We build plasma etch and deposition tools, and every chamber needs its own RF power source beside it in the tool's rack.
We want a 13.56 MHz, 1 kW RF generator of our own design, and ask for a proposal.

1. Output: 1000 W continuous into 50 ohm through a type N jack at the rear, inside the ISM band (13.56 MHz ±0.05 %), with harmonics at least 30 dB down.
2. The plasma is an unsteady load. With up to 150 W reflected the unit must keep running, at reduced power if need be, and no mismatch may damage it.
3. Mains: 230 V, 50/60 Hz, through an IEC C14 inlet, at most 8 A.
4. Rack: 19-inch, 2U, to IEC 60297. Body under 450 mm wide, and at most 580 mm from panel face to the end of the fixed connectors. Other units sit directly above and below; sides and rear are open. Our rear brackets take two M4 screws a side, 426 and 474 mm behind the panel and 66 mm above the underside.
5. At most 12 kg, so that one person can fit it.
6. Cooled by room air of 10 to 35 °C only.
7. The operator sets power and reads forward and reflected power at the front. The tool connects through D-sub sockets: 25-way control, 9-way serial, 15-way matching network.
8. When closed, a 12 mm finger reaches nothing live. Earth bond at most 0.1 ohm, with an M5 earth stud at the rear.
9. 400 a year. This is a premium product: reliability comes before price.
10. The maker is a sheet metal and electronics shop. It can't pay for moulds, and fitting the wiring into a unit should take under 30 minutes.

The designer's answer:

**What 1 kW costs in heat and current**

1000 W in 50 ohm is √(1000 × 50) = 224 V and 4.5 A. I allow 450 W of loss, 250 W of it in the RF stage, so the mains gives 1450 W. With a sine current that is 1450 / 230 = 6.3 A. A plain rectifier and capacitor has a power factor near 0.65 and would draw 9.7 A, over the 8 A limit. So the mains is boosted to 390 V, which shapes the current.

A 50 Hz transformer would isolate the output simply, but at 1.3 kVA it weighs about 10 kg, and the whole unit may weigh 12. A half bridge with a PM 62 ferrite transformer does the same job in a core of 280 g.

For the RF stage I compare a linear amplifier with class E switching. At 60 % efficiency the linear one loses 667 W, against 250 W at 80 %. Class E wins, and its output follows its supply voltage, so power is set by moving a rail between 0 and 195 V. At 160 V two transistors give 500 W each. The rail then carries 1250 / 160 = 7.8 A; the controller folds back at 9 A.

**Two air paths in 2U**

450 W in 100 m³/h warms the air by about 14 K, so that is the least flow I want. Nothing can pass through top or bottom. A fan in the front panel fails on room: between the key board and the display board only 42 mm of width is left. Air therefore enters mainly through the side walls and leaves at the rear.

One fan for everything would favour the open supply side and starve the narrow fins of the RF sink. I use two. An 80 mm axial fan, about the largest that fits the 82.5 mm between floor and top flange, blows in through one side, and a deflector turns its air along the supply's heat sink. A 120 mm radial impeller lies flat beside the other wall. It draws down through a rounded inlet ring and pushes through the RF fins. A plate round the inlet stops the air from circulating back.

Impeller and RF sink stand in line, which sets the depth: the sink starts 205 mm behind the panel and runs 293 mm to the rear wall.

**A closed bay for the RF**

The bay sits in a rear corner, so the lead from board to N jack runs only 15 mm. An L-shaped partition, a perforated bulkhead, the case walls and a screwed shield enclose it. Finger strips bond the shield's four edges. Using the case alone as the screen would be cheaper, but then every control wire would lie in the RF field. Here the rail and six control leads enter through seven feedthrough capacitors.

Height is tight. The sink's top is at 33 mm, the 6 mm copper spreader and the board bring the deck to 40.6, the coils reach 72.4, and the shield's underside is at 78. The cover's underside is at 85.5.

Each transistor passes up to 125 W through a flange of 10 x 28 mm, so copper under it spreads the heat before it meets the aluminium. At 0.35 K/W its junction runs 44 K above the flange. The flanges sit on 0.3 mm pedestals, so they seat before their tabs meet the board. The extruded sink has 25 fins with 5.4 mm gaps.

RF current returns from the rear wall to the board through two silver-plated copper straps beside the jack. A slot in each takes up differences in the board's height.

**The case and how it is made**

The chassis is a tray of 1.52 mm aluminium 5052-H32: floor, side walls, rear wall and 12 mm flanges from one blank. It has over 700 small vent holes in a few shapes, so it is turret punched, then folded with one 1.6 mm inner radius and reliefs at the corners. Partition, bulkhead, deflector, plate, cover and shield are laser cut; those with bends are folded. The inlet ring is spun, which needs only a chuck. Chassis and RF screens are left unpainted, so that their joints conduct. The front panel is painted, so it has its own bond lead to the floor.

Both heat sinks are extruded, sawn, milled and tapped. Flat insulators are cut from sheet: film and acetal by laser, laminates by milling, as a laser chars them. The windings are wound on bought cores and a bought former; the four RF coils are bent from 2.5 mm copper wire and silver plated. No piece that we make needs a mould.

Fans, display, switch, inlet, connectors, cores, semiconductors and fasteners are bought.

**Mains beside signals**

The supply board's solder ends stand 7.1 mm above the floor, with an insulating film between. In the transformer, 4 mm of tape at both ends of each winding gives about 8.5 mm of creepage. The mains loom is 1.5 mm² behind a 10 A fuse and lies tied to the floor between the two supply boards. The rail's wire is 2.5 mm², as the supply can push about 27 A into a short for a moment.

There are 29 harnesses, counting the windings' own leads. Most end in plugs or terminals and are made at the bench.

**Order of assembly**

1. Press nuts, studs and standoffs into the chassis.
2. Fit the RF sink, its board and transistors, then impeller and plate. The partition comes with its feedthroughs already wired. Jack and shield close the bay.
3. Fit axial fan, supply board, wall clips and inlet. Tie down the mains loom while its floor is still open.
4. Fit deflector, auxiliary and interface boards, and ports.
5. Build the front panel on the bench, screw it on, plug in the cables, calibrate, and close the cover.

**Check against the brief**

- *Output, frequency, harmonics:* to be tested. A crystal, not in the model yet, is to set the frequency, and a five-pole filter follows the balun.
- *Mismatch:* not yet met, as the transistors are safe only while the firmware works; the foldback is to be tested. The controller folds back at 200 W reflected, 9 A, or 250 W lost. In the worst phase I estimate 700 W forward.
- *Mains:* to be tested; 6.3 A calculated at 230 V.
- *Rack:* met. The panel is 482.6 x 88.1 mm. The body is 440 mm wide, and the fan's screw heads make it 443.1, under 450. The N jack ends 522 mm behind the panel's face, of 580 allowed. The cover's top is at 87.0 mm, inside the 88.9 mm pitch. The bracket nuts are at the given places.
- *Mass:* estimated at 9.2 kg, to be weighed.
- *Cooling at 35 °C:* to be tested; each sink has an 85 °C thermostat.
- *Front controls and ports:* all fitted; the readings need the controller's firmware, so they are to be tested.
- *Finger:* met. Vents are at most 6 mm across flats, against a 12 mm finger. The 16 mm high exhaust window is backed by earthed fins 5.4 mm apart.
- *Earth:* the M5 stud is there. The inlet's earth lead has 0.0172 × 0.118 / 1.5 = 1.4 milliohm; the joints are to be tested.
- *Volume, price and reliability:* the processes suit 400 a year; price is not costed. Reliability isn't shown: the life of fans and electrolytic capacitors at 35 °C must be worked out.
- *Moulds and wiring time:* no moulds, but the heat sinks need two extrusion dies, still to be costed. Fitting the wiring is estimated at 18 minutes, to be timed.

The weak spots are these:

- Protection leans on firmware that is still to be written. Without it, a 200 W reflection in the worst phase could take the junctions to about 174 °C with the thermostat still shut. A latch acts only at 310 W reflected or 9.4 A. Before release it must also stop the drive, without firmware, when the stages lose more power than the junctions' rated temperature allows, yet let the controller fold back first at 150 W reflected, and be tested in every phase. The model still lacks this stop.
- No switch senses the cover. It takes a tool and nine screws, but the bulk capacitors hold ½ × 1.2 mF × 390² = 91 J, so service must wait five minutes and see the charge lamp out. The supply board still needs that lamp and a bleed resistor, sized for this wait.
- The rail returns through the case, so those joints need their spring washers. The RF sink's four floor screws have none so far and must get them.
- The mains pairs at the inlet have basic insulation only, inside the earthed case. As the ports' circuits nearby can be touched, these pairs must get a sleeve like the loom's.
- The wall clips press lightly on the rectifiers, whose temperature must be measured.

design.py (build123d, millimetres) builds the pieces and their assembly, and ends with product, the parts list, where each made piece names the folder of its shop programs. Its other words: bodies: what moves as one, the first standing still; joins: how the copies of a body hold; joints: a tree, each at 0 in the pose drawn; holds_by: the pair that keeps a setting, or hand, or load; order: each copy with the way it comes from, and how far; show: about six seconds of the product at work; beside: lies by the product; part_of: the larger machine; in_place: wound, tied or threaded where it sits; yearly: how many are made in a year; spec: the ratings, loads, sizes and flows of such a product; harnesses: wires and cables with their ends, holds and runs, cut to length. Part 1 of 3:

FILE: design.py
"""13.56 MHz, 1 kW RF generator for a 19-inch rack, 2U, air-cooled. The front panel stands at x = 0.

Mains is boosted to 390 V; a half bridge and a 10:11 transformer make a rail of 0 to 195 V from it. At 160 V two
class E stages give 500 W each into 25 ohm, which a balun and a filter bring to the N jack as 224 V in 50 ohm.
The controller sets the rail from the forward power, and folds it back at 200 W reflected, 9 A from the rail or
250 W lost in the stages; its firmware is not part of this design.
Without it, a latch stops the drive at 310 W reflected or 9.4 A, and each heat sink has a thermostat.
"""
import math
from collections import Counter

from build123d import *


# Case
T, R = 1.52, 1.6  # sheet and inner bend radius
BEND, RELIEF = T + R, 2.5
D, W, H, FLANGE = 500, 440, 85.5, 12
REAR, SIDE = D - T, W / 2 - T  # inner faces of the walls
M3_CLEAR, M4_CLEAR, CLINCH_D, SUNK_D = 3.4, 4.5, 4.2, 6.72
COVER_SCREWS = [(x, s * (W / 2 - 6.5)) for x in (31, 242.5, 372.5) for s in (-1, 1)] + [(D - 6.5, y) for y in (-150, 0, 150)]
COVER_ASIDE = 540
COVER_HOLE, COVER_SUNK_D = 4.2, 6.3  # ISO 15065: their heads are countersunk, to clear the next unit in the rack
INTAKE_X, INTAKE_Z, INTAKE_HOLE, INTAKE_PITCH = (73, 119, 165, 211), 57.5, 3, 4.3
VENT_D, VENT_PITCH, VENT_ROW, VENT_TOP = 4, 6, 4.4, 77
EXHAUST_W, EXHAUST_Z = 130, (9, 25)
SPARE_NUT = (99.5, 49.5)
CLINCH = {3: (CLINCH_D, 6.3, 1.5), 4: (5.4, 7.9, 2)}  # nuts: shank, body, height
BRACKET_NUTS = [(426, 66), (474, 66)]  # (x, z) in both side walls, M4, for the rack's rear brackets

# Front panel, IEC 60297 2U: its ears hold the front of the case on the rack's rails; places are (y, z)
PANEL_W, PANEL_H, PANEL_T, RACK_HOLES = 482.6, 88.1, 3.42, (465.1, 76.2)
PANEL_STUDS = [(s * 211.5, z) for s in (-1, 1) for z in (20, 58, 73)]
LCD, LCD_VIEW = (75, 44), (132, 39)
LCD_POSTS = [(LCD[0] + y, LCD[1] + z) for y in (-88, 88) for z in (-27, 27)]
KEY_POSTS = [(y, z) for y in (-68, -143) for z in (17, 71)]
POST_L, STACK_L = 14, 15
KEYS = [(y, z) for z in (48, 27) for y in (-84, -106, -128)]
KNOB, SWITCH, PANEL_EARTH = (-191, 36), (181, 40), (175, 72)
SWITCH_CUT, KEY_TRAVEL, ROCKER_TILT = (22, 28.5), 0.3, 8
SWITCH_TABS, SWITCH_PLUG_END, ENCODER_PINS = (11, 10), 40, (0, 4, -10)

# Rear wall; places are (y, z), but FLOOR_EARTH is (x, y) on the floor
INLET, INLET_CUT, REAR_EARTH, FLOOR_EARTH = (73.5, 54), (27.5, 32), (112, 70), (32, 199)
INLET_L, INLET_TABS = 41, 51  # its filter can, and the tips of its tabs
INLET_PINS = {"L": (-7, 3, 0), "N": (7, 3, 0), "PE": (0, 7, 1.5)}
GROUND_STUD = (110, 30)  # M5, outward, for the tool's earth strap
INLET_SCREWS = [(INLET[0] + y, INLET[1]) for y in (-20, 20)]
N_JACK, N_PITCH, N_CUP = (-185.5, 48), 18.3, 8
N_SCREWS = [(N_JACK[0] + s * N_PITCH / 2, N_JACK[1] + t * N_PITCH / 2) for t in (1, -1) for s in (-1, 1)]
PORTS = {"Serial port": ((-16.5, 65), 25), "Match port": ((22.5, 65), 33.3), "User port": ((14, 18), 47)}  # D-sub 9, 15, 25: place, screws apart
JACK_SCREWS = [(y + s * span / 2, z) for (y, z), span in PORTS.values() for s in (-1, 1)]

# Fan and deflector
FAN, FAN_S, FAN_T, FAN_PITCH, FAN_BORE, FAN_FLANGE, FAN_GAP = (113, H / 2), 80, 38, 71.5, 76, 4, 6
FAN_Y, FAN_LEAD = SIDE - FAN_GAP - FAN_T, (-FAN_S / 2, -7, 2)  # its leads leave at the end of a strut
FAN_SCREWS = [(FAN[0] + s * FAN_PITCH / 2, FAN[1] + t * FAN_PITCH / 2) for t in (1, -1) for s in (-1, 1)]
FAN_HOLES = [M4_CLEAR] * 2 + [6] * 2  # the lower screws cut their own thread, as no spanner reaches there
WALL_H = 83.5  # partition and deflector
DEFLECTOR, DEFLECTOR_STUD = [(69, FAN_Y - T / 2), (69, 140), (93, 99), (133, 74.5), (166.5, 74.5)], (123, 93)
WIRE_NOTCH, TRIM_T, TRIM_H = (26, 27), 0.8, 3  # under the deflector's end, with an edge trim, for the rail lead and a flat cable

# RF bay
BAY_X, BAY_Y, FOOT, RF_Y = 46.5, -40, 14, -129.5
PARTITION_STUDS = [(x, BAY_Y + 8.5) for x in (58, 235, 413)] + [(BAY_X - 8.5, y) for y in (-60, -180)]
FEEDS = [(240, 55), (261, 55), (271, 55), (321, 48), (321, 57), (321, 66)]  # (x, z): rail, 24 V, gate, forward, reflected, heat
FEEDS += [(271, 64)]  # and the rail's current
FEED_PIN, GROMMET = 10, (76, 16)
FIN_T, FIN_PITCH, FINS, ROOT_Z, SINK_Z, SINK_X = 1.6, 7, 25, 25, 33, 205
SINK_W = (FINS - 1) * FIN_PITCH + FIN_T
SINK_SCREWS = [(x, RF_Y + s * 7.5 * FIN_PITCH) for x in (241, 483) for s in (-1, 1)]
SINK_END_SCREW = (RF_Y, (ROOT_Z + SINK_Z) / 2)
SHIELD_X, SHIELD_T, SHIELD_POST_L = 231, 2.28, 45
SHIELD_Z = SINK_Z + SHIELD_POST_L
SHIELD_POSTS = [(x, RF_Y + k * FIN_PITCH) for x in (273, 402) for k in (10.5, -9.5)]
FINGER_T, FINGER_PITCH, FINGERS = 0.1, 5, (50, 29)  # contact strips along and across the shield
RETURN_T, RETURN_W, RETURN_Z, RETURN_SPAN = 0.46, 9, 50, 5 * FIN_PITCH  # straps for the RF's return
RETURN_FEET = [(479, N_JACK[0] + s * RETURN_SPAN / 2) for s in (-1, 1)]
RETURN_STUDS = [(y, RETURN_Z) for _, y in RETURN_FEET]
RF_SPACERS = [(x, RF_Y + s * 10.5 * FIN_PITCH) for x in (259, 370, RETURN_FEET[0][0]) for s in (1, -1)] + RETURN_FEET[1:]
FET_X, FET_SPAN, SPREADER = 318, 3 * FIN_PITCH, (30, 120, 6)
FET_FLANGE, FET_WINDOW = (10, FET_SPAN + 7), (11, FET_SPAN + 9)
PEDESTAL = 0.3  # under each flange, so that it seats before the tabs meet the thickest board
FETS = [(FET_X, RF_Y + s * 5 * FIN_PITCH) for s in (1, -1)]
FET_SCREWS = [(x, y + s * FET_SPAN / 2) for x, y in FETS for s in (-1, 1)]
COIL_WIRE, COIL_R, COIL_PITCH, COIL_TURNS, COIL_Z, PIN_L = 2.5, 13.5, 4.5, 6.5, 17, 3  # 0.73 uH
BLOWER, EYE_D, THROAT_D, RING_D, RING_T, RING_H, PLATE_POST_L = (134, -144), 94, 80, 130, 0.91, 8, 30
PLATE_Z, RING_R, RIVET_HOLE = T + PLATE_POST_L, 5, 2.1
CHANNEL, CHANNEL_END, CHANNEL_TURN = (48, 6, 2.2), 66, 120  # takes the blower's leads out past its wheel
PLATE_POSTS = [(84, -56), (198, -56), (66, -203), (198, -203)]


def ring_of(centre, radius, count, start):
    return [(centre[0] + p.position.X, centre[1] + p.position.Y) for p in PolarLocations(radius, count, start)]


BLOWER_STUDS, RIVETS = ring_of(BLOWER, 68, 3, 90), ring_of(BLOWER, 60, 8, 22.5)

# Supplies
PCB_T, PCB_Z = 1.6, 10
DECK = PCB_Z + PCB_T
BAR_X, BAR_L, BAR_Y, BAR_H, BAR_SPINE, BAR_STEP = 167, 170, 83, 48, 6, 71  # supply sink; BAR_Y is its device face
LEDGE_Y, LEDGE_T, LEDGE_H = 12.5, 4, 33  # its low rib, which the saddle clips straddle
BAR_SCREWS = [(x, BAR_Y - BAR_SPINE / 2) for x in (177, 327)]
WALL_DIODES, BAR_DIODES, LEDGE_X = [414 + 24 * k for k in range(4)], (192, 218), [253 + 25 * k for k in range(4)]
CLIP_PAD = (100, 32)  # unpunched, under each row of four live packages, and 4 beyond them all round
SINK_POST = (232, 98)  # carries the board by the sink's middle and its plug
PLUG_POST = (172, 180)  # takes the push on the fan's terminal and the flat cable's plug
BAR_SENSOR = (303, 43.5)  # x, and height on the device face
CUTOUT_PITCH, CUTOUT_EAR, CUTOUT_H, CUTOUT_TABS, BAR_CUTOUT = 24, 0.7, 20, 12, (221, BAR_Y - BAR_SPINE / 2, DECK + BAR_H)  # thermostats: on the supply's sink,
RF_CUTOUT, CUTOUT_NOTCH = (FET_X, RF_Y - 10.5 * FIN_PITCH, SINK_Z), (36, 22)  # and by the spreader, in a notch of the RF board
CUTOUT_SCREWS = [(x + s * CUTOUT_PITCH / 2, y, z) for x, y, z in (RF_CUTOUT, BAR_CUTOUT) for s in (-1, 1)]
PAD_T, TAB_HOLE_Z, CLIP_Z, CLIP_T = 0.3, 22.8, 43, 0.61
WALL_CLIP = [(CLIP_T / 2, CLIP_Z + 5), (CLIP_T / 2, 35.5), (10, 33), (5.2, 17), (8, 13)]
SADDLE_CLIP = [(-6.5, 18), (-3.5, 21), (-5.3, LEDGE_H + 1), (6.6, LEDGE_H + 1), (5.35, 16), (8, 12.5)]
BOOST, OUTPUT, LINE, BALUN = (57.2, 35.6, 28, 2.5), (39.9, 24.1, 14.5, 2), (38, 22, 15, 2), (40, 24, 16, 2)  # toroids: core outside, bore, height; build of the winding
TURNS = {"Boost": 52, "Output": 36, "Line": 32, "Balun": 14}
POT_AT, POT_TURN = (283, 170), 69
POT_D, POT_H, POT_BORE, POT_POST, POT_WINDOW = 62, 24.5, 49, 25.5, 16.7  # PM 62 core half
BOBBIN_H, CHEEK, LAYERS, STRAP_T, SEPARATOR_T = 33, 1.2, (28.5, 36.7, 37.7, 46, 47), 2, 2
MARGIN = 4  # tape at both ends of each winding: 8.5 of creepage from primary to secondary
WINDING_L = BOBBIN_H - 2 * (CHEEK + MARGIN)
BULK, BULK_D, BULK_H, RAIL_CAN, GUARD_TURN, GUARD_T, FILM_T = (360, 112), 18, 50, (35, 30), 5, 0.5, 0.5
MAINS_IN, BUS_OUT, FAN_PLUG, SINK_PLUG = (403, 83), (332, 189), (173, 167), (230, 112)  # wire terminals of the supply board,
BUS_IN, SENSE_IN, DRIVE_OUT, BLOWER_PLUG = (362, 29), (362, -21), (303, -20), (126.5, 24)  # of the auxiliary board,
RF_RAIL, RF_DRIVE, RF_SENSE, RF_HOT, RF_OUT, ENCODER_PLUG = (259, -72), (288, -60), (305, -60), (291, -191), (480, N_JACK[0]), (-160, 60)  # and of the RF and key boards
WAYS, HEADER_H, HEADER_FLOOR, RIBBON_UP, RIBBON_T = (10, 16, 20, 26), 9, 2.5, 11.7, 1
TERMINAL_H, LUG_T, LUG_MOUTH, PORT_L = 6, 0.8, (18, 0, 2.5), 26
TAB = (0.8, 6.3)  # IEC 61210, for insulated receptacles
SPRING_T = {3: 0.8, 4: 0.9, 5: 1.2}  # DIN 127 washers, pressed flat

LOOM_Y, MOUNT_H = 62, 4  # the mains loom lies between the two supply boards
LOOM_MOUNTS = [(68, 92), *[(x, LOOM_Y) for x in (149, 240, 331)], (380, LOOM_Y - 1)]
BLOWER_MOUNTS, SENSE_MOUNT = [(89, -70), (90, -8)], (356, 57)  # on the floor; (x, z) on the partition
PARTITION_FACE, RIBBON_Z, RIBBON_CLIPS, FLOOR_CLIP, CLIP_BASE = BAY_Y + T / 2, 29, (140, 215, 295, 420), (155.5, 140), 1

UP, DOWN = (Align.CENTER, Align.CENTER, Align.MIN), (Align.CENTER, Align.CENTER, Align.MAX)
CUT = Mode.SUBTRACT
TO_REAR, TO_NEAR = Plane.YZ.location, Plane.XZ.location
TO_FRONT, TO_FAR, FLIP = Rot(Z=180) * TO_REAR, Rot(Z=180) * TO_NEAR, Rot(X=180)


def on_top(x, y, turn=0):
    return Pos(x, y, PCB_T) * Rot(Z=turn)


def header_pins(ways):
    return 0.7, [((k // 2 - (ways - 2) / 4) * 2.54, (k % 2 - 0.5) * 2.54) for k in range(ways)]


# Leads of the pieces that are soldered into boards: diameter (0: flat tabs), and places by pin number
PINS = {
    **{f"Header {ways}": header_pins(ways) for ways in WAYS},
    "Mains diode": (1.2, [(5.45, 7), (-5.45, 7)]),
    "Fast diode": (1.2, [(5.45, 7), (-5.45, 7)]),
    "Power transistor": (1.2, [(5.45, 7), (0, 7), (-5.45, 7)]),
    "RF transistor": (0, [(x, y) for y in (0, 5.5, -5.5) for x in (-9, 9)]),
    "Bulk capacitor": (0.8, [(0, 3.75), (0, -3.75)]),
    "Rail capacitor": (1.6, [(-5, 0), (5, 0)]),
    "Rail terminal": (1.2, [(x, y) for x in (-2.5, 2.5) for y in (-2.5, 2.5)]),
    "Flyback bobbin": (1, [(s * 12.7, s * (3 - k) * 5.08) for s in (1, -1) for k in range(7)]),  # ETD 34 former
    "Key switch": (0.9, [(6.25, 2.5), (-6.25, -2.5), (6.25, -2.5), (-6.25, 2.5)]),
    "User port": (0.7, [(-8.5, (6 - k) * 2.77) for k in range(13)] + [(-5.66, (5.5 - k) * 2.77) for k in range(12)]),
    "RF coil": (COIL_WIRE, [(s * COIL_PITCH * COIL_TURNS / 2, -s * COIL_R) for s in (-1, 1)]),
    "Boost winding": (1.6, [(35, 4), (-24, -26)]),
    "Output winding": (1.5, [(-8, -25), (25, -8)]),
    "Line winding": (1.4, [(16, -18), (16, 18), (-16, -18), (-16, 18)]),
    "Balun winding": (1.5, [(-19, 17), (-19, -17), (19, 17), (19, -17)]),
    "Bobbin": (2.2, [(3, -58), (38, -17), (-70, -68), (-80, -68), (-90, -68)]),
}
PANEL_DECK = POST_L - PANEL_T
# Each board: its seat, rim (x0, y0, x1, y1), screw holes, and the pieces that it carries by their references
BOARDS = {
    "Supply board": (Pos(Z=PCB_Z), (167, 67, 497, 215.5), [(172, 137), (430, 101), (375, 189), (172, 100), (250, 196), (322, 170), (482, 96), (424, 197), (385, 73), SINK_POST], {
        **{f"D{k + 1}": ("Mains diode", on_top(x, SIDE, 180)) for k, x in enumerate(WALL_DIODES)},
        **{ref: ("Fast diode" if ref == "D5" else "Power transistor", on_top(x, BAR_Y + LEDGE_Y)) for ref, x in zip(("Q1", "Q2", "Q3", "D5"), LEDGE_X)},
        **{f"D{k + 6}": ("Fast diode", on_top(x, BAR_Y)) for k, x in enumerate(BAR_DIODES)},
        **{f"C{k + 1}": ("Bulk capacitor", on_top(*BULK) * p) for k, p in enumerate(GridLocations(19, 20, 2, 4))},
        "L1": ("Line winding", on_top(468, 145)),
        "L3": ("Boost winding", on_top(372, 184)), "L4": ("Output winding", on_top(204, 193)), "T1": ("Bobbin", on_top(*POT_AT)),
        "J3": ("Header 10", on_top(172.5, 195, 90)), "J4": ("Rail terminal", on_top(172, 122, 180))}),
    "Auxiliary board": (Pos(Z=PCB_Z), (120, -35.5, 372, 57), [(221, 51), (279, 51), (127, 51), (366, 51), (155, -11), (245, -11), (345, -11)], {
        "T1": ("Flyback bobbin", on_top(305, 33)), "J2": ("Header 26", on_top(137, -8.5, 90)), "J3": ("Header 10", on_top(149, 34)),
        "C1": ("Rail capacitor", on_top(189, 37.5)), "C2": ("Rail capacitor", on_top(189, 0.5)),
        "J4": ("Rail terminal", on_top(164, 50, 100)), "J5": ("Rail terminal", on_top(233, 1.5, 225))}),
    "Interface board": (Pos(Z=PCB_Z), (424, -35.5, 497, 47.5), [(x, y) for x in (430, 478) for y in (-11, 42)], {
        "J1": ("Header 20", on_top(466, -28)), "J2": ("User port", on_top(REAR, PORTS["User port"][0][0])),
        "J3": ("Header 10", on_top(443, PORTS["Serial port"][0][0], 270)), "J4": ("Header 16", on_top(443, PORTS["Match port"][0][0], 270))}),
    "Control board": (Pos(PANEL_DECK + PCB_T + STACK_L) * TO_REAR, (-44, 8, 168, 80), LCD_POSTS, {
        "J1": ("Header 26", on_top(-8.5, 58)), "J2": ("Header 20", on_top(22, 45)), "J3": ("Header 10", on_top(-37, 62, 90)),
        "J4": ("Header 20", Pos(130, LCD[1]) * Rot(Z=90) * FLIP)}),
    "Key board": (Pos(PANEL_DECK) * TO_REAR, (-178, 12, -58, 76), KEY_POSTS, {
        "J1": ("Header 10", on_top(-95, 62, 90)), **{f"SW{k + 1}": ("Key switch", Pos(*p) * FLIP) for k, p in enumerate(KEYS)}}),
    "RF board": (Pos(Z=SINK_Z + SPREADER[2]), (252, -207.5, 486, -48), RF_SPACERS, {
        "Q1": ("RF transistor", on_top(*FETS[0])), "Q2": ("RF transistor", on_top(*FETS[1])), "T1": ("Balun winding", on_top(412, RF_Y)),
        **{f"L{k + 1}": ("RF coil", on_top(x, RF_Y + y)) for k, (x, y) in enumerate([(366, 42), (366, -42), (456, 46), (460, -8)])}}),
}
RIBBONS = {  # what each core of the flat cables carries
    "Supply": "GND GND +24V +24V DRIVE GATE VRAIL HEAT2 GND GND",
    "Control": "+24V +24V +24V +24V GND GND DRIVE GND GATE GND VRAIL GND HEAT1 GND HEAT2 GND FWD GND REF GND IRAIL GND - - - -",
    "Interface": "- - GND GND TXD RXD LOCK REMOTE SET GND MOSI SCK GATE GND TUNE LOAD GND GND +24V +24V",  # MOSI and SCK serve as I2C
    "Key": "+5V GND KEYS GND ENC_A ENC_B GND GND - -",
    "Serial": "- - TX232 - RX232 - - - GND",  # to pins 2, 3 and 5 of the socket, TIA-574
    "Match": "GND GND TUNE_OUT GND LOAD_OUT GND GATE_OUT GND BIAS_IN GND TUNE_IN GND LOAD_IN GND -",
}


def places(*pieces):
    """Where the copies of these pieces stand on their boards."""
    return [seat * at for seat, _, _, parts in BOARDS.values() for piece, at in parts.values() if piece in pieces]


def place_of(board, ref):
    seat, _, _, parts = BOARDS[board + " board"]
    return seat * parts[ref][1]


FLOOR_STANDOFFS = [p for name in ("Supply board", "Auxiliary board", "Interface board") for p in BOARDS[name][2]]
FLOOR_STUDS = [*PARTITION_STUDS, DEFLECTOR_STUD, *PLATE_POSTS]
BAR_TAPPED = [*[(x, TAB_HOLE_Z) for x in BAR_DIODES], BAR_SENSOR]
CLIP_STUDS = [(x, DECK + CLIP_Z) for x in WALL_DIODES]
PACKAGES = places("Mains diode", "Power transistor", "Fast diode")  # four on the wall, four on the rib, two on the bar


def strip(points, t=T, r=R):
    """The section of a bent strip along its centre line."""
    points = [Vector(p) for p in points]
    lefts = [Vector(a.Y - b.Y, b.X - a.X).normalized() for a, b in zip(points, points[1:])]
    mitres = [(p, (m + n) * t / 2 / (1 + m.dot(n)), m.cross(n).Z) for p, m, n in zip(points, lefts[:1] + lefts, lefts + lefts[-1:])]
    corners = [(p - out, -turn) for p, out, turn in mitres] + [(p + out, turn) for p, out, turn in mitres[::-1]]
    with BuildSketch(mode=Mode.PRIVATE) as section:
        Polygon(*[p for p, _ in corners], align=None)
        for p, turn in corners:
            if abs(turn) > 0.01:
                fillet(section.vertices().sort_by_distance(p)[0], r if turn > 0 else r + t)
    return section.face()


def rect(x0, y0, x1, y1, mode=Mode.ADD):
    with Locations(((x0 + x1) / 2, (y0 + y1) / 2)):
        Rectangle(abs(x1 - x0), abs(y1 - y0), mode=mode)


def rounds(points, d, mode=Mode.ADD):
    with Locations(*points):
        Circle(d / 2, mode=mode)


def leads(piece, top=0):
    d, points = PINS[piece]
    with Locations(*[(x, y, top) for x, y in points]):
        Cylinder(d / 2, top + PIN_L, align=DOWN)


def vents(middle, columns, rows):
    return [(middle + (c - (columns - 0.5) / 2 + (1 - r % 2) / 2) * VENT_PITCH, VENT_TOP - r * VENT_ROW) for r in range(rows) for c in range(columns)]


def d_shape(span, more=0):
    """The shell of a D-sub connector whose screws stand span apart."""
    with BuildSketch(mode=Mode.PRIVATE) as shell:
        Trapezoid(span - 7.5 + 2 * more, 8 + 2 * more, 80, rotation=180)
        fillet(shell.vertices(), 2.5 + more)
    return shell.sketch


# ---- Sheet metal

def make_chassis():
    side, back, top, inset = (W - T) / 2, D - T / 2, H - T / 2, BEND + RELIEF
    with BuildPart() as chassis:
        with BuildSketch(Plane.YZ):  # floor, side walls and their flanges
            add(strip([(FLANGE - W / 2, top), (-side, top), (-side, T / 2), (side, T / 2), (side, top), (W / 2 - FLANGE, top)]))
        extrude(amount=D)
        with BuildSketch():  # reliefs at the floor's corners
            for s in (-1, 1):
                rect(0, s * (W / 2 - inset), inset, s * W / 2)
                rect(D - FLANGE - 1, s * (W / 2 - inset), D, s * W / 2)
            rect(D - inset, -W / 2, D, W / 2)
        extrude(amount=inset, mode=CUT)
        Box(2 * inset, W, H, align=UP, mode=CUT)
        with BuildSketch(Plane.XZ):  # rear wall and its flange
            add(strip([(0, T / 2), (back, T / 2), (back, H - inset)]))
        extrude(amount=W / 2 - inset, both=True)
        with BuildSketch(Plane.XZ):
            add(strip([(back, H / 2), (back, top), (D - FLANGE, top)]))
        extrude(amount=W / 2 - FLANGE - 0.5, both=True)
        with Locations((back, 0, H / 2)):
            Box(T, 2 * SIDE - 1, H - 2 * inset)
        with BuildSketch(Plane.XY.offset(inset)):  # tabs for the front panel
            for s in (-1, 1):
                add(strip([(T / 2, s * (W / 2 - 15)), (T / 2, s * side), (2 * inset, s * side)]))
        extrude(amount=H - 2 * inset)
        with BuildSketch():
            rounds([*FLOOR_STANDOFFS, PLUG_POST, *SINK_SCREWS, SPARE_NUT], CLINCH_D)
            rounds(FLOOR_STUDS + BLOWER_STUDS, 3)
            rounds([FLOOR_EARTH], 4)
        with BuildSketch(Plane.XY.offset(H - T)):
            rounds(COVER_SCREWS, CLINCH_D)
            with Locations(*[(x, W / 2 - FLANGE) for x, _ in FAN_SCREWS[:2]]):  # notches over the fan's screws
                Rectangle(12, 8)
        with BuildSketch(Plane.XZ.offset(SIDE)):  # the blower's intake
            with Locations(*[(x, INTAKE_Z) for x in INTAKE_X]), GridLocations(INTAKE_PITCH, INTAKE_PITCH, 10, 10):
                Rectangle(INTAKE_HOLE, INTAKE_HOLE)
        with BuildSketch(Plane.XZ.offset(SIDE), Plane.XZ.offset(-W / 2)):
            rounds(BRACKET_NUTS, CLINCH[4][0])
        with BuildSketch(Plane.XZ.offset(-W / 2)):  # the fan's grille
            with Locations(FAN), Locations(*grille()):
                RegularPolygon(3, 6, major_radius=False, rotation=30)
            for at, d in zip(FAN_SCREWS, FAN_HOLES):
                rounds([at], d)
            rounds(CLIP_STUDS, 3)
        with BuildSketch(Plane.YZ):
            rounds(PANEL_STUDS, M4_CLEAR + 0.1)
        with BuildSketch(Plane.YZ.offset(REAR)):
            rounds(vents(RF_Y, 21, 4), VENT_D)
            rounds(vents(164, 13, 14), VENT_D)  # the supply's exhaust
            rect(RF_Y - EXHAUST_W / 2, EXHAUST_Z[0], RF_Y + EXHAUST_W / 2, EXHAUST_Z[1])
            rounds([SINK_END_SCREW, *JACK_SCREWS], M3_CLEAR)
            rounds(N_SCREWS + INLET_SCREWS, CLINCH_D)
            rounds(RETURN_STUDS, 3)
            rounds([N_JACK], 13)
            rounds([REAR_EARTH], 4)
            rounds([GROUND_STUD], 5)
            with Locations(INLET):
                Rectangle(*INLET_CUT)
            for at, span in PORTS.values():
                with Locations(at):
                    add(d_shape(span, 1.4))  # the plug's shell passes through
        extrude(amount=T, mode=CUT)
    return chassis.part


def grille(pitch=7.5, radius=33):
    spots = [((c + r % 2 / 2) * pitch, r * 6.5) for r in range(-5, 6) for c in range(-5, 5)]
    return [p for p in spots if math.hypot(*p) < radius]


def make_cover():
    with BuildPart() as cover:
        with BuildSketch():
            rect(0.5, -W / 2, D - 1, W / 2)
            fillet(vertices(), 2)
        extrude(amount=T)
        with Locations(*[(*p, T) for p in COVER_SCREWS]):
            CounterSinkHole(COVER_HOLE / 2, COVER_SUNK_D / 2, counter_sink_angle=90)
    return cover.part


def make_front_panel():
    with BuildPart() as panel:
        with BuildSketch():
            with Locations((0, PANEL_H / 2)):
                RectangleRounded(PANEL_W, PANEL_H, 1.5)
                with GridLocations(*RACK_HOLES, 2, 2):  # IEC 60297, for M6
                    SlotOverall(10.3, 6.8, mode=CUT)
            with Locations(LCD):
                RectangleRounded(*LCD_VIEW, 2, mode=CUT)
            with Locations(SWITCH):
                Rectangle(*SWITCH_CUT, mode=CUT)
            rounds(KEYS, 8, CUT)
            rounds([KNOB], 7.4, CUT)
            rounds(LCD_POSTS + KEY_POSTS, CLINCH_D, CUT)
            rounds([*PANEL_STUDS, PANEL_EARTH], 4, CUT)
        extrude(amount=PANEL_T)
    return panel.part


def make_partition():
    end_x, end_y, low = REAR - 0.5, 0.5 - SIDE, T + BEND + RELIEF
    with BuildPart() as partition:
        with BuildSketch(Plane.XY.offset(low)):
            add(strip([(BAY_X, end_y), (BAY_X, BAY_Y), (end_x, BAY_Y)]))
        extrude(amount=WALL_H - low)
        with BuildSketch(Plane.YZ.offset(BAY_X + 5)):  # feet
            add(strip([(BAY_Y, 2 * low), (BAY_Y, 1.5 * T), (BAY_Y + FOOT, 1.5 * T)]))
        extrude(amount=end_x - BAY_X - 5)
        with BuildSketch(Plane.XZ.offset(5 - BAY_Y)):
            add(strip([(BAY_X, 2 * low), (BAY_X, 1.5 * T), (BAY_X - FOOT, 1.5 * T)]))
        extrude(amount=BAY_Y - end_y - 7)
        with BuildSketch(Plane.XY.offset(SHIELD_Z + 1)):  # lower under the chassis' flange, and where the shield slides in
            rect(0, -W / 2, D, FLANGE + 0.5 - W / 2)
            rect(SHIELD_X - FLANGE, -W / 2, D, 0)
        extrude(amount=H, mode=CUT)
        with BuildSketch(Plane.XY.offset(T)):
            rounds(PARTITION_STUDS, M3_CLEAR)
        with BuildSketch(Plane.XZ.offset(-BAY_Y - T / 2)):
            rounds(FEEDS, 4.3)
            rounds([GROMMET], 10)
        extrude(amount=T, mode=CUT)
    return partition.part


def make_deflector():
    low, (x, y), (a, b) = T + BEND + RELIEF, DEFLECTOR[0], map(Vector, DEFLECTOR[2:4])
    along = (b - a).normalized()
    with BuildPart() as deflector:
        with BuildSketch(Plane.XY.offset(low)):
            add(strip([(x + 14, y), *DEFLECTOR]))
        extrude(amount=WALL_H - low)
        with Locations((x, y)):  # only the top of the tab stays, clear of the fan's outlet
            Box(40, 2 * BEND + RELIEF, WALL_H - 12, align=UP, mode=CUT)
        with Locations(DEFLECTOR[-1]):
            Box(2 * WIRE_NOTCH[0], 10, WIRE_NOTCH[1], align=UP, mode=CUT)
        with BuildSketch(Plane(a + along * 3, along.rotate(Axis.Z, 90), along)):
            add(strip([(0, 2 * low), (0, 1.5 * T), (FOOT, 1.5 * T)]))
        extrude(amount=(b - a).length - 6)
        with BuildSketch(Plane.XY.offset(T)):  # floor
            Polygon(*DEFLECTOR[:-1], (150, b.Y), (150, y), align=None)
            offset(amount=-4.5)
        extrude(amount=T)
        with Locations(DEFLECTOR_STUD):
            Hole(M3_CLEAR / 2)
        with BuildSketch(Plane.XZ.offset(-FAN_Y)):
            rounds(FAN_SCREWS[:1], M4_CLEAR)
        extrude(amount=T, mode=CUT)
    return deflector.part


def make_fan_spacer():
    with BuildPart() as spacer:
        with BuildSketch():
            RectangleRounded(FAN_S + 6, H - 2 * BEND, 2)
            Circle(FAN_BORE / 2 - 3, mode=CUT)
            with GridLocations(FAN_PITCH, FAN_PITCH + 10, 2, 2):
                SlotCenterToCenter(10, max(FAN_HOLES), rotation=90, mode=CUT)
        extrude(amount=FAN_GAP)
    return spacer.part


def make_blower_plate():
    with BuildPart() as plate:
        with BuildSketch():
            rect(BAY_X + T, 0.5 - SIDE, SINK_X - 0.5, BAY_Y - T)
            fillet(vertices(), 2)
            rounds([BLOWER], EYE_D, CUT)
            rounds(PLATE_POSTS, M3_CLEAR, CUT)
            rounds(RIVETS, RIVET_HOLE, CUT)
        extrude(amount=T)
    return plate.part


def make_inlet_ring():
    """The blower's bell mouth; its flange lies under the plate at z = 0."""
    throat = (THROAT_D + RING_T) / 2
    with BuildPart() as ring:
        with BuildSketch(Plane.XZ):
            add(strip([(throat, -RING_H), (throat, -RING_T / 2), (RING_D / 2, -RING_T / 2)], RING_T, RING_R))
        revolve()
        with Locations(*[Vector(p) - Vector(BLOWER) for p in RIVETS]):
            Hole(RIVET_HOLE / 2)
    return ring.part


def make_rf_bulkhead():
    x = SHIELD_X + T / 2
    with BuildPart() as bulkhead:
        with BuildSketch(Plane.XZ.offset(-RF_Y)):
            add(strip([(x, SHIELD_Z - 0.2), (x, SINK_Z + T / 2), (x + 16, SINK_Z + T / 2)]))
        extrude(amount=SINK_W / 2 + 3, both=True)
        with BuildSketch(Plane.XY.offset(SINK_Z)):
            rounds(SINK_SCREWS[:2], M3_CLEAR)
        with BuildSketch(Plane.YZ.offset(SHIELD_X)):  # the blower draws air over the coils through these
            with Locations((RF_Y, 60)), GridLocations(10, 10, 14, 2):
                Circle(2.5)
        extrude(amount=T, mode=CUT)
    return bulkhead.part


def make_rf_shield():
    with BuildPart() as shield:
        with BuildSketch():
            rect(SHIELD_X, 0.5 - SIDE, REAR - 0.5, BAY_Y - T)
            fillet(vertices(), 1)
        extrude(amount=SHIELD_T)
        with Locations(*[(*p, SHIELD_T) for p in SHIELD_POSTS]):
            CounterSinkHole(3.6 / 2, SUNK_D / 2, counter_sink_angle=90)
    return shield.part


def make_return_strap():
    """One on either side of the N jack joins the rear wall to the RF board's ground"""
    x, z, foot = REAR - RETURN_T / 2, RF_DECK + RETURN_T / 2, RETURN_FEET[0][0]
    with BuildPart() as strap:
        with BuildSketch(Plane.XZ):
            add(strip([(x, RETURN_Z + 6), (x, z), (foot - RETURN_W / 2, z)], RETURN_T, 1))
        extrude(amount=RETURN_W / 2, both=True)
        with BuildSketch(Plane.YZ), Locations((0, RETURN_Z)):
            SlotCenterToCenter(2, M3_CLEAR, rotation=90)
        extrude(amount=D, mode=CUT)
        with Locations((foot, 0, z)):
            Hole(M3_CLEAR / 2 + 0.2)
    return strap.part


def make_wall_clip():
    with BuildPart() as clip:
        with BuildSketch(Plane.YZ):
            add(strip(WALL_CLIP, CLIP_T, 2.5))
        extrude(amount=7.5, both=True)
        with Locations(Pos(Z=CLIP_Z) * TO_NEAR):
            Hole(M3_CLEAR / 2)
    return clip.part


def make_saddle_clip():
    with BuildPart() as clip:
        with BuildSketch(Plane.YZ):
            add(strip(SADDLE_CLIP, CLIP_T, 1.3))
        extrude(amount=5, both=True)
        with Locations((-5, 0.65, LEDGE_H), (5, 0.65, LEDGE_H)):  # notches for the fitting tool
            Box(4, 3, 4, mode=CUT)
    return clip.part


def make_insulating_film():
    """Under the supply board"""
    _, (x0, y0, x1, y1), holes, _ = BOARDS["Supply board"]
    with BuildPart() as film:
        with BuildSketch():
            rect(x0 - 2, y0 + 6, x1 - 1, y1)
            rounds([*holes, PLUG_POST], 6, CUT)
        extrude(amount=FILM_T)
    return film.part


def make_capacitor_guard():
    with BuildPart() as guard:
        with BuildSketch():
            RectangleRounded(36, 76, 1.5)
        extrude(amount=GUARD_T)
    return guard.part


# ---- Heat sinks

def rf_sink_section():
    with BuildSketch(mode=Mode.PRIVATE) as section:
        rect(-SINK_W / 2, ROOT_Z - SINK_Z, SINK_W / 2, 0)
        with GridLocations(FIN_PITCH, 1, FINS, 1):
            Rectangle(FIN_T, SINK_Z - BEND, align=(Align.CENTER, Align.MAX))
    return section.face()


def on_sink(points):
    return [(x - SINK_X, y - RF_Y) for x, y, *_ in points]


def make_rf_sink():
    """The origin is the middle of the front edge of its top."""
    with BuildPart() as sink:
        with BuildSketch(Plane.YZ):
            add(rf_sink_section())
        extrude(amount=REAR - SINK_X)
        with Locations(*on_sink(SINK_SCREWS)):
            Hole(M3_CLEAR / 2)
        with Locations(*on_sink(SHIELD_POSTS + RF_SPACERS + FET_SCREWS + CUTOUT_SCREWS[:2])):
            Hole(1.5)
        with Locations(Pos(REAR - SINK_X, 0, SINK_END_SCREW[1] - SINK_Z) * TO_REAR):
            Hole(1.5, 9)
            Hole(1.25, 11)
    return sink.part


def supply_sink_section():
    with BuildSketch(mode=Mode.PRIVATE) as section:
        rect(-BAR_SPINE, 0, 0, BAR_H)
        rect(-2 * BAR_SPINE, 0, LEDGE_Y, 5)
        rect(LEDGE_Y - LEDGE_T, 0, LEDGE_Y, LEDGE_H)
        rect(LEDGE_Y - LEDGE_T, 19, LEDGE_Y - LEDGE_T + 0.6, 25, CUT)  # the clips catch in this groove
        with Locations(*[(-2 * BAR_SPINE, BAR_H - 7 * k) for k in range(6)]):
            Rectangle(BAR_SPINE, 2, align=(Align.MIN, Align.MAX))
    return section.face()


def make_supply_sink():
    """The origin is the lower front corner of its device face."""
    with BuildPart() as sink:
        with BuildSketch(Plane.YZ):
            add(supply_sink_section())
        extrude(amount=BAR_L)
        Box(BAR_STEP, LEDGE_Y, BAR_H, align=Align.MIN, mode=CUT)
        with Locations(*[Pos(x - BAR_X, 0, z) * TO_FAR for x, z in BAR_TAPPED]):
            Hole(1.5)
        with Locations(*[(x - BAR_X, y - BAR_Y) for x, y in BAR_SCREWS], *[(x - BAR_X, y - BAR_Y, BAR_H) for x, y, _ in CUTOUT_SCREWS[2:]]):
            Hole(1.5, 8)
            Hole(1.25, 10)
    return sink.part


def make_heat_spreader():
    with BuildPart() as spreader:
        Box(*SPREADER, align=UP)
        with Locations(*[(0, y - RF_Y, SPREADER[2]) for _, y in FETS]):
            Box(*FET_FLANGE, PEDESTAL, align=UP)
        with Locations(*[(x - FET_X, y - RF_Y) for x, y in FET_SCREWS]):
            Hole(M3_CLEAR / 2)
    return spreader.part


# ---- Cores and windings

def make_toroid_core(outside, bore, height, build):
    with BuildPart() as core:
        with BuildSketch(Plane.XZ), Locations(((outside + bore) / 4, build + height / 2)):
            RectangleRounded((outside - bore) / 2, height, 2.5)
        revolve()
    return core.part


def make_toroid_winding(outside, bore, height, build, turns):
    middle, wide, high = ((outside + bore) / 4, build + height / 2), (outside - bore) / 2 + 2 * build, height + 2 * build
    with BuildSketch(Plane.XZ) as furrow, Locations(middle):  # between two turns; at the rim the core shows
        Rectangle(wide + 1, high + 1)
        RectangleRounded(wide - 1.2, high - 1.2, 1.9 + build, mode=CUT)
        Rectangle(wide / 2, height - 6, align=(Align.MIN, Align.CENTER))
    between = extrude(furrow.sketch, 0.3, both=True, mode=Mode.PRIVATE)
    with BuildPart() as winding:
        with BuildSketch(Plane.XZ), Locations(middle):
            RectangleRounded(wide, high, 2.5 + build)
            RectangleRounded(wide - 2 * build + 0.2, height, 2.5, mode=CUT)
        revolve()
        with PolarLocations(0, turns, 180 / turns):
            add(between, mode=CUT)
    return winding.part


def make_line_separator():
    """Keeps the two windings of the common mode choke apart."""
    outside, bore, height, build = LINE
    with BuildPart() as separator:
        with BuildSketch():
            rect(0.06 - bore / 2, 0, bore / 2 - 0.06, build + height)
            rect(-outside / 2 - build, build + height, outside / 2 + build, build + height + 3)
        extrude(amount=SEPARATOR_T)
    return separator.part


def make_line_winding():
    with BuildPart() as winding:
        add(make_toroid_winding(*LINE, TURNS["Line"]))
        add(SEPARATOR * make_line_separator(), mode=CUT)
    return winding.part


def make_pot_core():
    """One half; its back lies on z = 0."""
    with BuildPart() as core:
        with BuildSketch():
            Circle(POT_D / 2)
            Circle(2.7, mode=CUT)
            with PolarLocations(0, 2):
                Polygon((-6, 17), (6, 17), (31, 27), (31, 35), (-31, 35), (-31, 27), align=None, mode=CUT)
        extrude(amount=POT_H)
        with BuildSketch(Plane.XY.offset(POT_H - POT_WINDOW)):
            Circle(POT_BORE / 2)
            Circle(POT_POST / 2, mode=CUT)
        extrude(amount=POT_H, mode=CUT)
    return core.part


def make_tube(bore, outside, length):
    with BuildPart() as tube:
        Cylinder(outside / 2, length, align=UP)
        Hole(bore / 2)
    return tube.part


def make_layer(k, length=BOBBIN_H - 2 * CHEEK):
    """The transformer's primary (0), barrier (1), secondary (2) or outer wrap (3)."""
    return make_tube(*LAYERS[k:k + 2], length)


def make_bobbin():
    with BuildPart() as bobbin:
        add(make_tube(POT_POST + 0.3, POT_BORE - 1, BOBBIN_H))
        with Locations((0, 0, CHEEK)):
            add(make_tube(LAYERS[0], POT_BORE, BOBBIN_H - 2 * CHEEK), mode=CUT)
        with PolarLocations(POT_BORE / 2, 2, 90):  # slots in the cheeks for the sleeved leads
            Box(18, 12, BOBBIN_H, align=UP, mode=CUT)
    return bobbin.part


def make_core_strap():
    with BuildPart() as strap:
        Box(52, 11, STRAP_T, align=UP)
        Hole(M4_CLEAR / 2)
    return strap.part


def make_rf_coil():
    """Wound about x; its legs stand in the board at z = 0."""
    length = COIL_PITCH * COIL_TURNS
    with BuildPart() as coil:
        with BuildLine():
            turns = Helix(COIL_PITCH, length, COIL_R, center=(0, 0, -length / 2))
        with BuildSketch(Plane(turns @ 0, z_dir=turns % 0)):
            Circle(COIL_WIRE / 2)
        sweep(is_frenet=True)
        with BuildSketch(Plane.XZ.offset(-0.2)):
            rounds([(y, x) for x, y in PINS["RF coil"][1]], COIL_WIRE - 0.06)
        extrude(amount=COIL_Z + PIN_L + 0.2)
    return Part([Pos(Z=COIL_Z) * TO_REAR * coil.solid()])


# ---- Boards

def make_board(name):
    """The bare board, with its origin at a corner."""
    _, rim, holes, parts = BOARDS[name]
    with BuildPart() as board:
        with BuildSketch(Plane((-rim[0], -rim[1], 0))):
            rect(*rim)
            rounds(holes, 3.2, CUT)
            for piece, at in parts.values():
                d, points = PINS[piece]
                if d:
                    rounds([tuple((at * Pos(p)).position)[:2] for p in points], d + 0.3, CUT)
            if name == "Supply board":
                rounds(BAR_SCREWS, 3.2, CUT)
                rounds([POT_AT], 4.3, CUT)
            if name == "RF board":
                rounds(SHIELD_POSTS, 8, CUT)
                rounds([RF_RAIL], 3, CUT)
                rounds([RF_OUT], 1.75, CUT)
                with Locations(*FETS):
                    RectangleRounded(*FET_WINDOW, 1, mode=CUT)
                with Locations(RF_CUTOUT[:2]):
                    RectangleRounded(*CUTOUT_NOTCH, 1, mode=CUT)
        extrude(amount=PCB_T)
    return board.part


def seat_of(name):
    seat, rim, _, _ = BOARDS[name]
    return seat * Pos(*rim[:2])


# ---- Bought: fasteners

def cross_recess(d, top, depth):
    with Locations((0, 0, top)), PolarLocations(0, 2, 0, 180):
        Box(d, d / 4, depth, align=DOWN, mode=CUT)


def make_pan_screw(d, length):  # ISO 7045, and the fan's tapping screw
    head_d, head_h = {3: (5.6, 2.4), 4: (8, 3.1), 5.5: (9, 2.4)}[d]
    with BuildPart() as screw:
        Cylinder(head_d / 2, head_h, align=UP)
        fillet(screw.edges().sort_by(Axis.Z)[-1], 0.55 * head_h)
        Cylinder(d / 2, length, align=DOWN)
        cross_recess(d, head_h, 0.6 * head_h)
    return screw.part


def make_cover_screw():  # ISO 7046 M3x6
    with BuildPart() as screw:
        Cone(1.5, COVER_SUNK_D / 2, 1.65, align=DOWN)
        Cylinder(2.75, 2, align=DOWN, mode=Mode.INTERSECT)
        Cylinder(1.5, 6, align=DOWN)
        cross_recess(2.8, 0, 1.2)
    return screw.part


def make_sunk_screw():  # ISO 10642 M3x8
    with BuildPart() as screw:
        Cone(1.5, SUNK_D / 2, 1.86, align=DOWN)
        Cylinder(1.5, 8, align=DOWN)
        with BuildSketch():
            RegularPolygon(1, 6, major_radius=False)
        extrude(amount=-1.2, mode=CUT)
    return screw.part


def make_hexagon(flats, length, bore=3, stud=0, depth=None):
    """A nut or hexagon standoff; with a stud, its thread is blind."""
    with BuildPart() as hexagon:
        with BuildSketch():
            RegularPolygon(flats / 2, 6, major_radius=False)
        extrude(amount=length)
        with Locations((0, 0, length)):
            Hole(bore / 2, depth)
        if stud:
            Cylinder(bore / 2, stud, align=DOWN)
    return hexagon.part


def make_lock_nut(d):  # ISO 10511
    flats = {3: 5.5, 4: 7}[d]
    with BuildPart() as nut:
        add(make_hexagon(flats, 0.8 * d, d))
        add(make_tube(d, flats - 0.4, d + 1))
    return nut.part


def make_clinch_nut(d):
    shank, body, height = CLINCH[d]
    with BuildPart() as nut:
        Cylinder(body / 2, height, align=UP)
        Cylinder(shank / 2, 0.9, align=DOWN)
        Hole(d / 2)
    return nut.part


def make_stud(d, length, way=UP):
    with BuildPart() as stud:
        Cylinder(d / 2, length, align=way)
    return stud.part


def make_rivet():
    with BuildPart() as rivet:
        Cone(1.75, 0.8, 1.2, align=UP)
        mirror(about=Plane.XY.offset(-(T + RING_T) / 2))
        Cylinder(1, T + RING_T, align=DOWN)
    return rivet.part


def make_lug(d):
    with BuildPart() as lug:
        with BuildSketch():
            Circle(d + 0.3)
            rect(0, -1.7, 9, 1.7)
            Circle(d / 2 + 0.15, mode=CUT)
        extrude(amount=LUG_T)
        with Locations(Pos(LUG_MOUTH) * TO_REAR):
            Cylinder(2.45, 10.5, align=DOWN)
    return lug.part


def make_grommet():
    with BuildPart() as grommet:
        with Locations((0, 0, T / 2 + 1), (0, 0, -T / 2 - 1)):
            Cylinder(7, 2)
        Cylinder(5, T)
        Hole(3.5)
    return grommet.part


def make_finger_strip(fingers):
    """Stuck to the face y = 0; its fingers are drawn 0.3 into the face z = 0, which they press on."""
    with BuildPart() as contact:
        with BuildSketch(Plane.YZ):
            add(strip([(FINGER_T / 2, -7), (FINGER_T / 2, -3), (3.5, 0.3)], FINGER_T, 1))
        extrude(amount=fingers * FINGER_PITCH / 2, both=True)
        with GridLocations(FINGER_PITCH, 1, fingers - 1, 1):
            Box(1, 8, 7, mode=CUT)
    return contact.part


def make_tie_mount():
    with BuildPart() as mount:
        Box(19, 19, 1.5, align=UP)
        Box(8, 8, MOUNT_H, align=UP)
        with Locations((0, 0, 1.5)), PolarLocations(0, 2, 0, 180):
            Box(8, 4, 1.3, align=UP, mode=CUT)
    return mount.part


def make_ribbon_clip(ways):
    """The flat cable runs along x, and slides in under the arm from +y."""
    half = ways * 1.27 / 2 + 0.5
    with BuildPart() as clip:
        Box(16, 2 * half + 4, CLIP_BASE, align=UP)
        with BuildSketch(Plane.YZ):
            rect(-half - 2, CLIP_BASE, half + 2, CLIP_BASE + RIBBON_T + 1.2)
            rect(-half, CLIP_BASE, half, CLIP_BASE + RIBBON_T, CUT)
            rect(half, CLIP_BASE, half + 2, CLIP_BASE + RIBBON_T / 2, CUT)
        extrude(amount=4, both=True)
    return clip.part


def make_edge_trim():
    """Round the deflector's notch, which is open at x = 0."""
    wide, high = WIRE_NOTCH
    with BuildPart() as trim:
        with BuildSketch(Plane.XZ):
            rect(-wide - TRIM_H, T + BEND + RELIEF, 0, high + TRIM_H)
            rect(TRIM_T - wide, 0, 0, high - TRIM_T, CUT)
        extrude(amount=T / 2 + TRIM_T, both=True)
        with BuildSketch(Plane.XZ):
            rect(-2 * wide, 0, 0, WALL_H)
            rect(-wide, 0, 0, high, CUT)
        extrude(amount=T / 2, both=True, mode=CUT)
        lips = trim.edges().group_by(Axis.X)[0] + trim.edges().group_by(Axis.Z)[-1]
        chamfer(lips.filter_by_position(Axis.Y, -T * 0.6, T * 0.6), 0.6)
    return trim.part


# ---- Bought: fans

def make_fan_frame():
    with BuildPart() as frame:
        with BuildSketch(Plane.XY, Plane.XY.offset(FAN_T - FAN_FLANGE)):
            RectangleRounded(FAN_S, FAN_S, 3.5)
        extrude(amount=FAN_FLANGE)
        Cylinder(FAN_S / 2 - 0.2, FAN_T, align=UP)
        Hole(FAN_BORE / 2)
        with GridLocations(FAN_PITCH, FAN_PITCH, 2, 2):
            Hole(4.3 / 2)
        Cylinder(21, 3, align=UP)  # the motor's base and its struts
        with PolarLocations(0, 2, 10, 180):
            Box(FAN_BORE + 1, 4, 3, align=UP)
    return frame.part


def make_fan_rotor():
    with BuildPart() as rotor:
        with Locations((0, 0, 20)):
            with PolarLocations(26, 7):
                Box(24, 32, 1.2, rotation=(55, 0, 0))
            Cylinder(FAN_BORE / 2 - 1, FAN_T, mode=Mode.INTERSECT)
            Cylinder(21, 33.2)
    return rotor.part


def make_blower_base():
    with BuildPart() as base:
        with BuildSketch():
            Circle(30)
            with PolarLocations(34, 3, 90):
                SlotCenterToCenter(68, 12)
            rounds([Vector(p) - Vector(BLOWER) for p in BLOWER_STUDS], M3_CLEAR, CUT)
        extrude(amount=T)
        Cylinder(20, 22, align=UP)  # stator
        with PolarLocations(CHANNEL_END - CHANNEL[0] / 2, 1, CHANNEL_TURN):
            Box(*CHANNEL, align=UP)
    return base.part


def make_blower_wheel():
    with BuildPart() as wheel:
        with BuildSketch(Plane.XY.offset(3.5)), PolarLocations(0, 11):
            SlotArc(Edge.make_three_point_arc((43.5, 0), (50, 12), (51, 29)), 0.8)
        extrude(amount=19)
        with Locations((0, 0, 3)):
            add(make_tube(52, 120, 0.8))
        with Locations((0, 0, 22)):
            add(make_tube(THROAT_D + 5, 120, 0.8))
    return wheel.part

def make_blower_hub():
    with BuildPart() as hub:
        with Locations((0, 0, 3)):
            Cylinder(26, 24, align=UP)
        fillet(hub.edges().sort_by(Axis.Z)[-1], 4)
        Cylinder(20.3, 22.4, align=UP, mode=CUT)
        with Locations((0, 0, 27)):
            Cylinder(8.5, 0.5, align=UP)  # bearing cap
    return hub.part


# ---- Bought: parts on the boards

def make_package(piece):
    """TO-247 with cranked leads; the face that it is cooled by is y = 0."""
    with BuildPart() as package:
        with Locations((0, PAD_T + 2.5, 8)):
            Box(15.9, 5, 21, align=UP)
        with Locations(Pos(Z=TAB_HOLE_Z) * TO_NEAR):
            Hole(1.8)
        with BuildSketch(*[Plane.YZ.offset(x) for x, _ in PINS[piece][1]]):
            add(strip([(3, 9), (3, 6), (7, 3), (7, -PIN_L)], 0.6, 0.6))
        extrude(amount=0.6, both=True)
    return package.part


def make_thermal_pad():
    with BuildPart() as pad:
        with Locations((0, PAD_T / 2, 6)):
            Box(18, PAD_T, 25, align=UP)
        with Locations(Pos(Z=TAB_HOLE_Z) * TO_NEAR):
            Hole(1.6)
    return pad.part


def make_clip_pad():
    with BuildPart() as pad:
        with Locations((0, PAD_T / 2, LEDGE_H)):
            Box(CLIP_PAD[0], PAD_T, CLIP_PAD[1], align=DOWN)
    return pad.part


def make_thermostat():
    with BuildPart() as thermostat:
        with BuildSketch():
            SlotCenterToCenter(CUTOUT_PITCH, 8)
            with GridLocations(CUTOUT_PITCH, 1, 2, 1):
                Circle(M3_CLEAR / 2, mode=CUT)
        extrude(amount=CUTOUT_EAR)
        Cylinder(8.5, 2, align=UP)
        Cylinder(7.5, 11, align=UP)
        with GridLocations(CUTOUT_TABS, 1, 2, 1):
            Box(*TAB, CUTOUT_H, align=UP)
    return thermostat.part


def make_rf_transistor():
    with BuildPart() as transistor:
        with BuildSketch(*[Plane.XZ.offset(y) for _, y in PINS["RF transistor"][1][::2]]):  # the tabs are formed down to the board
            add(strip([(4, PEDESTAL + 0.1), (6, PEDESTAL + 0.1), (7.2, 0.1), (10.2, 0.1)], 0.2, 1))
        extrude(amount=1.4, both=True)
        mirror(about=Plane.YZ)
        with Locations((0, 0, PEDESTAL)):
            Box(*FET_FLANGE, PCB_T, align=DOWN)
            Box(FET_FLANGE[0], 14, 3, align=UP)
        with GridLocations(1, FET_SPAN, 1, 2):
            Hole(1.6)
    return transistor.part


def make_capacitor(piece, d, height):
    with BuildPart() as capacitor:
        Cylinder(d / 2, height, align=UP)
        fillet(capacitor.edges().filter_by(GeomType.CIRCLE), 1)
        with Locations((0, 0, height)):  # the can's top, inside the rim of its sleeve
            Hole(0.38 * d, 0.5)
        leads(piece)
    return capacitor.part


def make_rail_terminal():
    with BuildPart() as terminal:
        Box(7, 7, TERMINAL_H, align=UP)
        Hole(1.5)
        leads("Rail terminal")
    return terminal.part


def make_flyback_bobbin():
    with BuildPart() as bobbin:
        with Locations((0, 0, 7.5)):
            Cylinder(12.5, 23.6, align=UP)
        with GridLocations(25.4, 1, 2, 1):
            Box(6, 35, 9, align=UP)
        leads("Flyback bobbin")
    return bobbin.part


def make_flyback_core():
    with BuildPart() as core:
        with Locations((0, 0, 2)):  # an upright pair of ETD 34 halves, taped
            Box(11.2, 34.6, 35, align=UP)
        add(make_flyback_bobbin(), mode=CUT)
    return core.part


def make_header(ways):  # IEC 60603-13
    with BuildPart() as header:
        Box(ways * 1.27 + 7.6, 8.9, HEADER_H, align=UP)
        with Locations((0, 0, HEADER_FLOOR)):
            Box(ways * 1.27 + 5.2, 6.4, HEADER_H, align=UP, mode=CUT)
        leads(f"Header {ways}")
    return header.part


# ---- Bought: panel parts

def make_d_sub(port, depth, cores=0):
    """IEC 60807-3; the flange's face lies on z = 0."""
    span = PORTS[port][1]
    with BuildPart() as socket:
        Box(span + 6, 12.5, 3, align=DOWN)
        Box(span - 6, 12.8, depth, align=DOWN)
        extrude(d_shape(span), 6)
        ways = round((span - 12.5) / 1.385)
        with Locations(*[((k - (ways - 1) / 2) * 1.385, 1.42 - k % 2 * 2.84, 6) for k in range(ways)]):
            Hole(0.55, 5)
        with GridLocations(span, 1, 2, 1):
            Hole(1.42)
        if cores:  # of its flat cable
            with Locations((0, 0, -depth)):
                Box(cores * 1.27, RIBBON_T, 4, align=UP, mode=CUT)
    return socket.part


def make_user_port():
    with BuildPart() as socket:
        with Locations(Pos(Z=PORTS["User port"][0][1] - DECK) * TO_REAR):
            add(make_d_sub("User port", 11))
        leads("User port")
    return socket.part


def make_n_jack():  # type N jack, 5/8-24
    with BuildPart() as jack:
        with BuildSketch():
            RectangleRounded(25.4, 25.4, 3)
        extrude(amount=2)
        Cylinder(7, 8, align=UP)
        with Locations((0, 0, 8)):
            Cylinder(15.88 / 2, 10.5, align=UP)
        with Locations((0, 0, 9.3)):
            Cylinder(4.1, 10, align=UP, mode=CUT)
            add(make_tube(1.7, 3, 5.2))
        Cylinder(5, 2, align=DOWN)
        Cylinder(1.5, N_CUP, align=DOWN)  # solder cup
        with GridLocations(N_PITCH, N_PITCH, 2, 2):
            Hole(1.6)
    return jack.part


def make_mains_inlet():  # IEC 60320 C14
    with BuildPart() as inlet:
        with BuildSketch():
            RectangleRounded(48, INLET_CUT[1] + 4, 5)
        extrude(amount=3)
        Box(INLET_CUT[0] - 0.4, INLET_CUT[1] - 0.4, INLET_L, align=DOWN)
        with BuildSketch(Plane.XY.offset(3)), Locations((0, 5)):
            Polygon((-12.3, -8.3), (12.3, -8.3), (12.3, 3.3), (7.3, 8.3), (-7.3, 8.3), (-12.3, 3.3), align=None)
        extrude(amount=-16.5, mode=CUT)
        with Locations(*INLET_PINS.values()):  # pins, and their tabs behind
            Box(2, 4, 20, align=DOWN)
            with Locations((0, 0, -INLET_TABS)):
                Box(*TAB, 12, align=UP)
        with BuildSketch(Plane.XY.offset(3)), Locations((0, -10)):  # fuse drawer
            Rectangle(24, 9)
            Rectangle(23, 8, mode=CUT)
        extrude(amount=-1.5, mode=CUT)
        with Locations(*[Vector(p) - Vector(INLET) for p in INLET_SCREWS]):
            Hole(M3_CLEAR / 2)
    return inlet.part


def make_feedthrough():
    with BuildPart() as feedthrough:
        with BuildSketch():
            RegularPolygon(2.75, 6, major_radius=False)
        extrude(amount=5)
        Cylinder(2, 6, align=DOWN)
        Cylinder(0.7, 2 * FEED_PIN)
    return feedthrough.part


def make_switch_housing():
    wide, high = SWITCH_CUT
    with BuildPart() as housing:
        Box(25, 31, 2.2, align=UP)
        Box(wide - 0.3, high - 0.3, 17, align=DOWN)
        with BuildSketch(Plane.YZ):  # snap wedges
            Polygon((high / 2 - 0.2, -PANEL_T), (high / 2 - 0.2, -12), (high / 2 + 0.55, -PANEL_T - 0.1), align=None)
            mirror(about=Plane.YZ)
        extrude(amount=5, both=True)
        Box(wide - 1.7, high - 2.3, 11, mode=CUT)
        with GridLocations(*SWITCH_TABS, 2, 2), Locations((0, 0, -17)):
            Box(*TAB[::-1], 9, align=DOWN)
    return housing.part


def make_switch_rocker():
    reach = SWITCH_CUT[1] / 2 - 1.6
    with BuildPart() as rocker:
        with BuildSketch(Plane.YZ):
            Circle(reach)
            Polygon((0, 1.4), (-reach, 3.2), (-reach, -2), (reach, -2), (reach, 3.2), align=None, mode=Mode.INTERSECT)
        extrude(amount=SWITCH_CUT[0] / 2 - 1, both=True)
    return rocker.part


def make_switch_plug():
    with BuildPart() as housing:
        with Locations((0, 0, -SWITCH_PLUG_END)):
            Box(21, 27, 23, align=UP)
        add(make_switch_housing(), mode=CUT)
    return housing.part
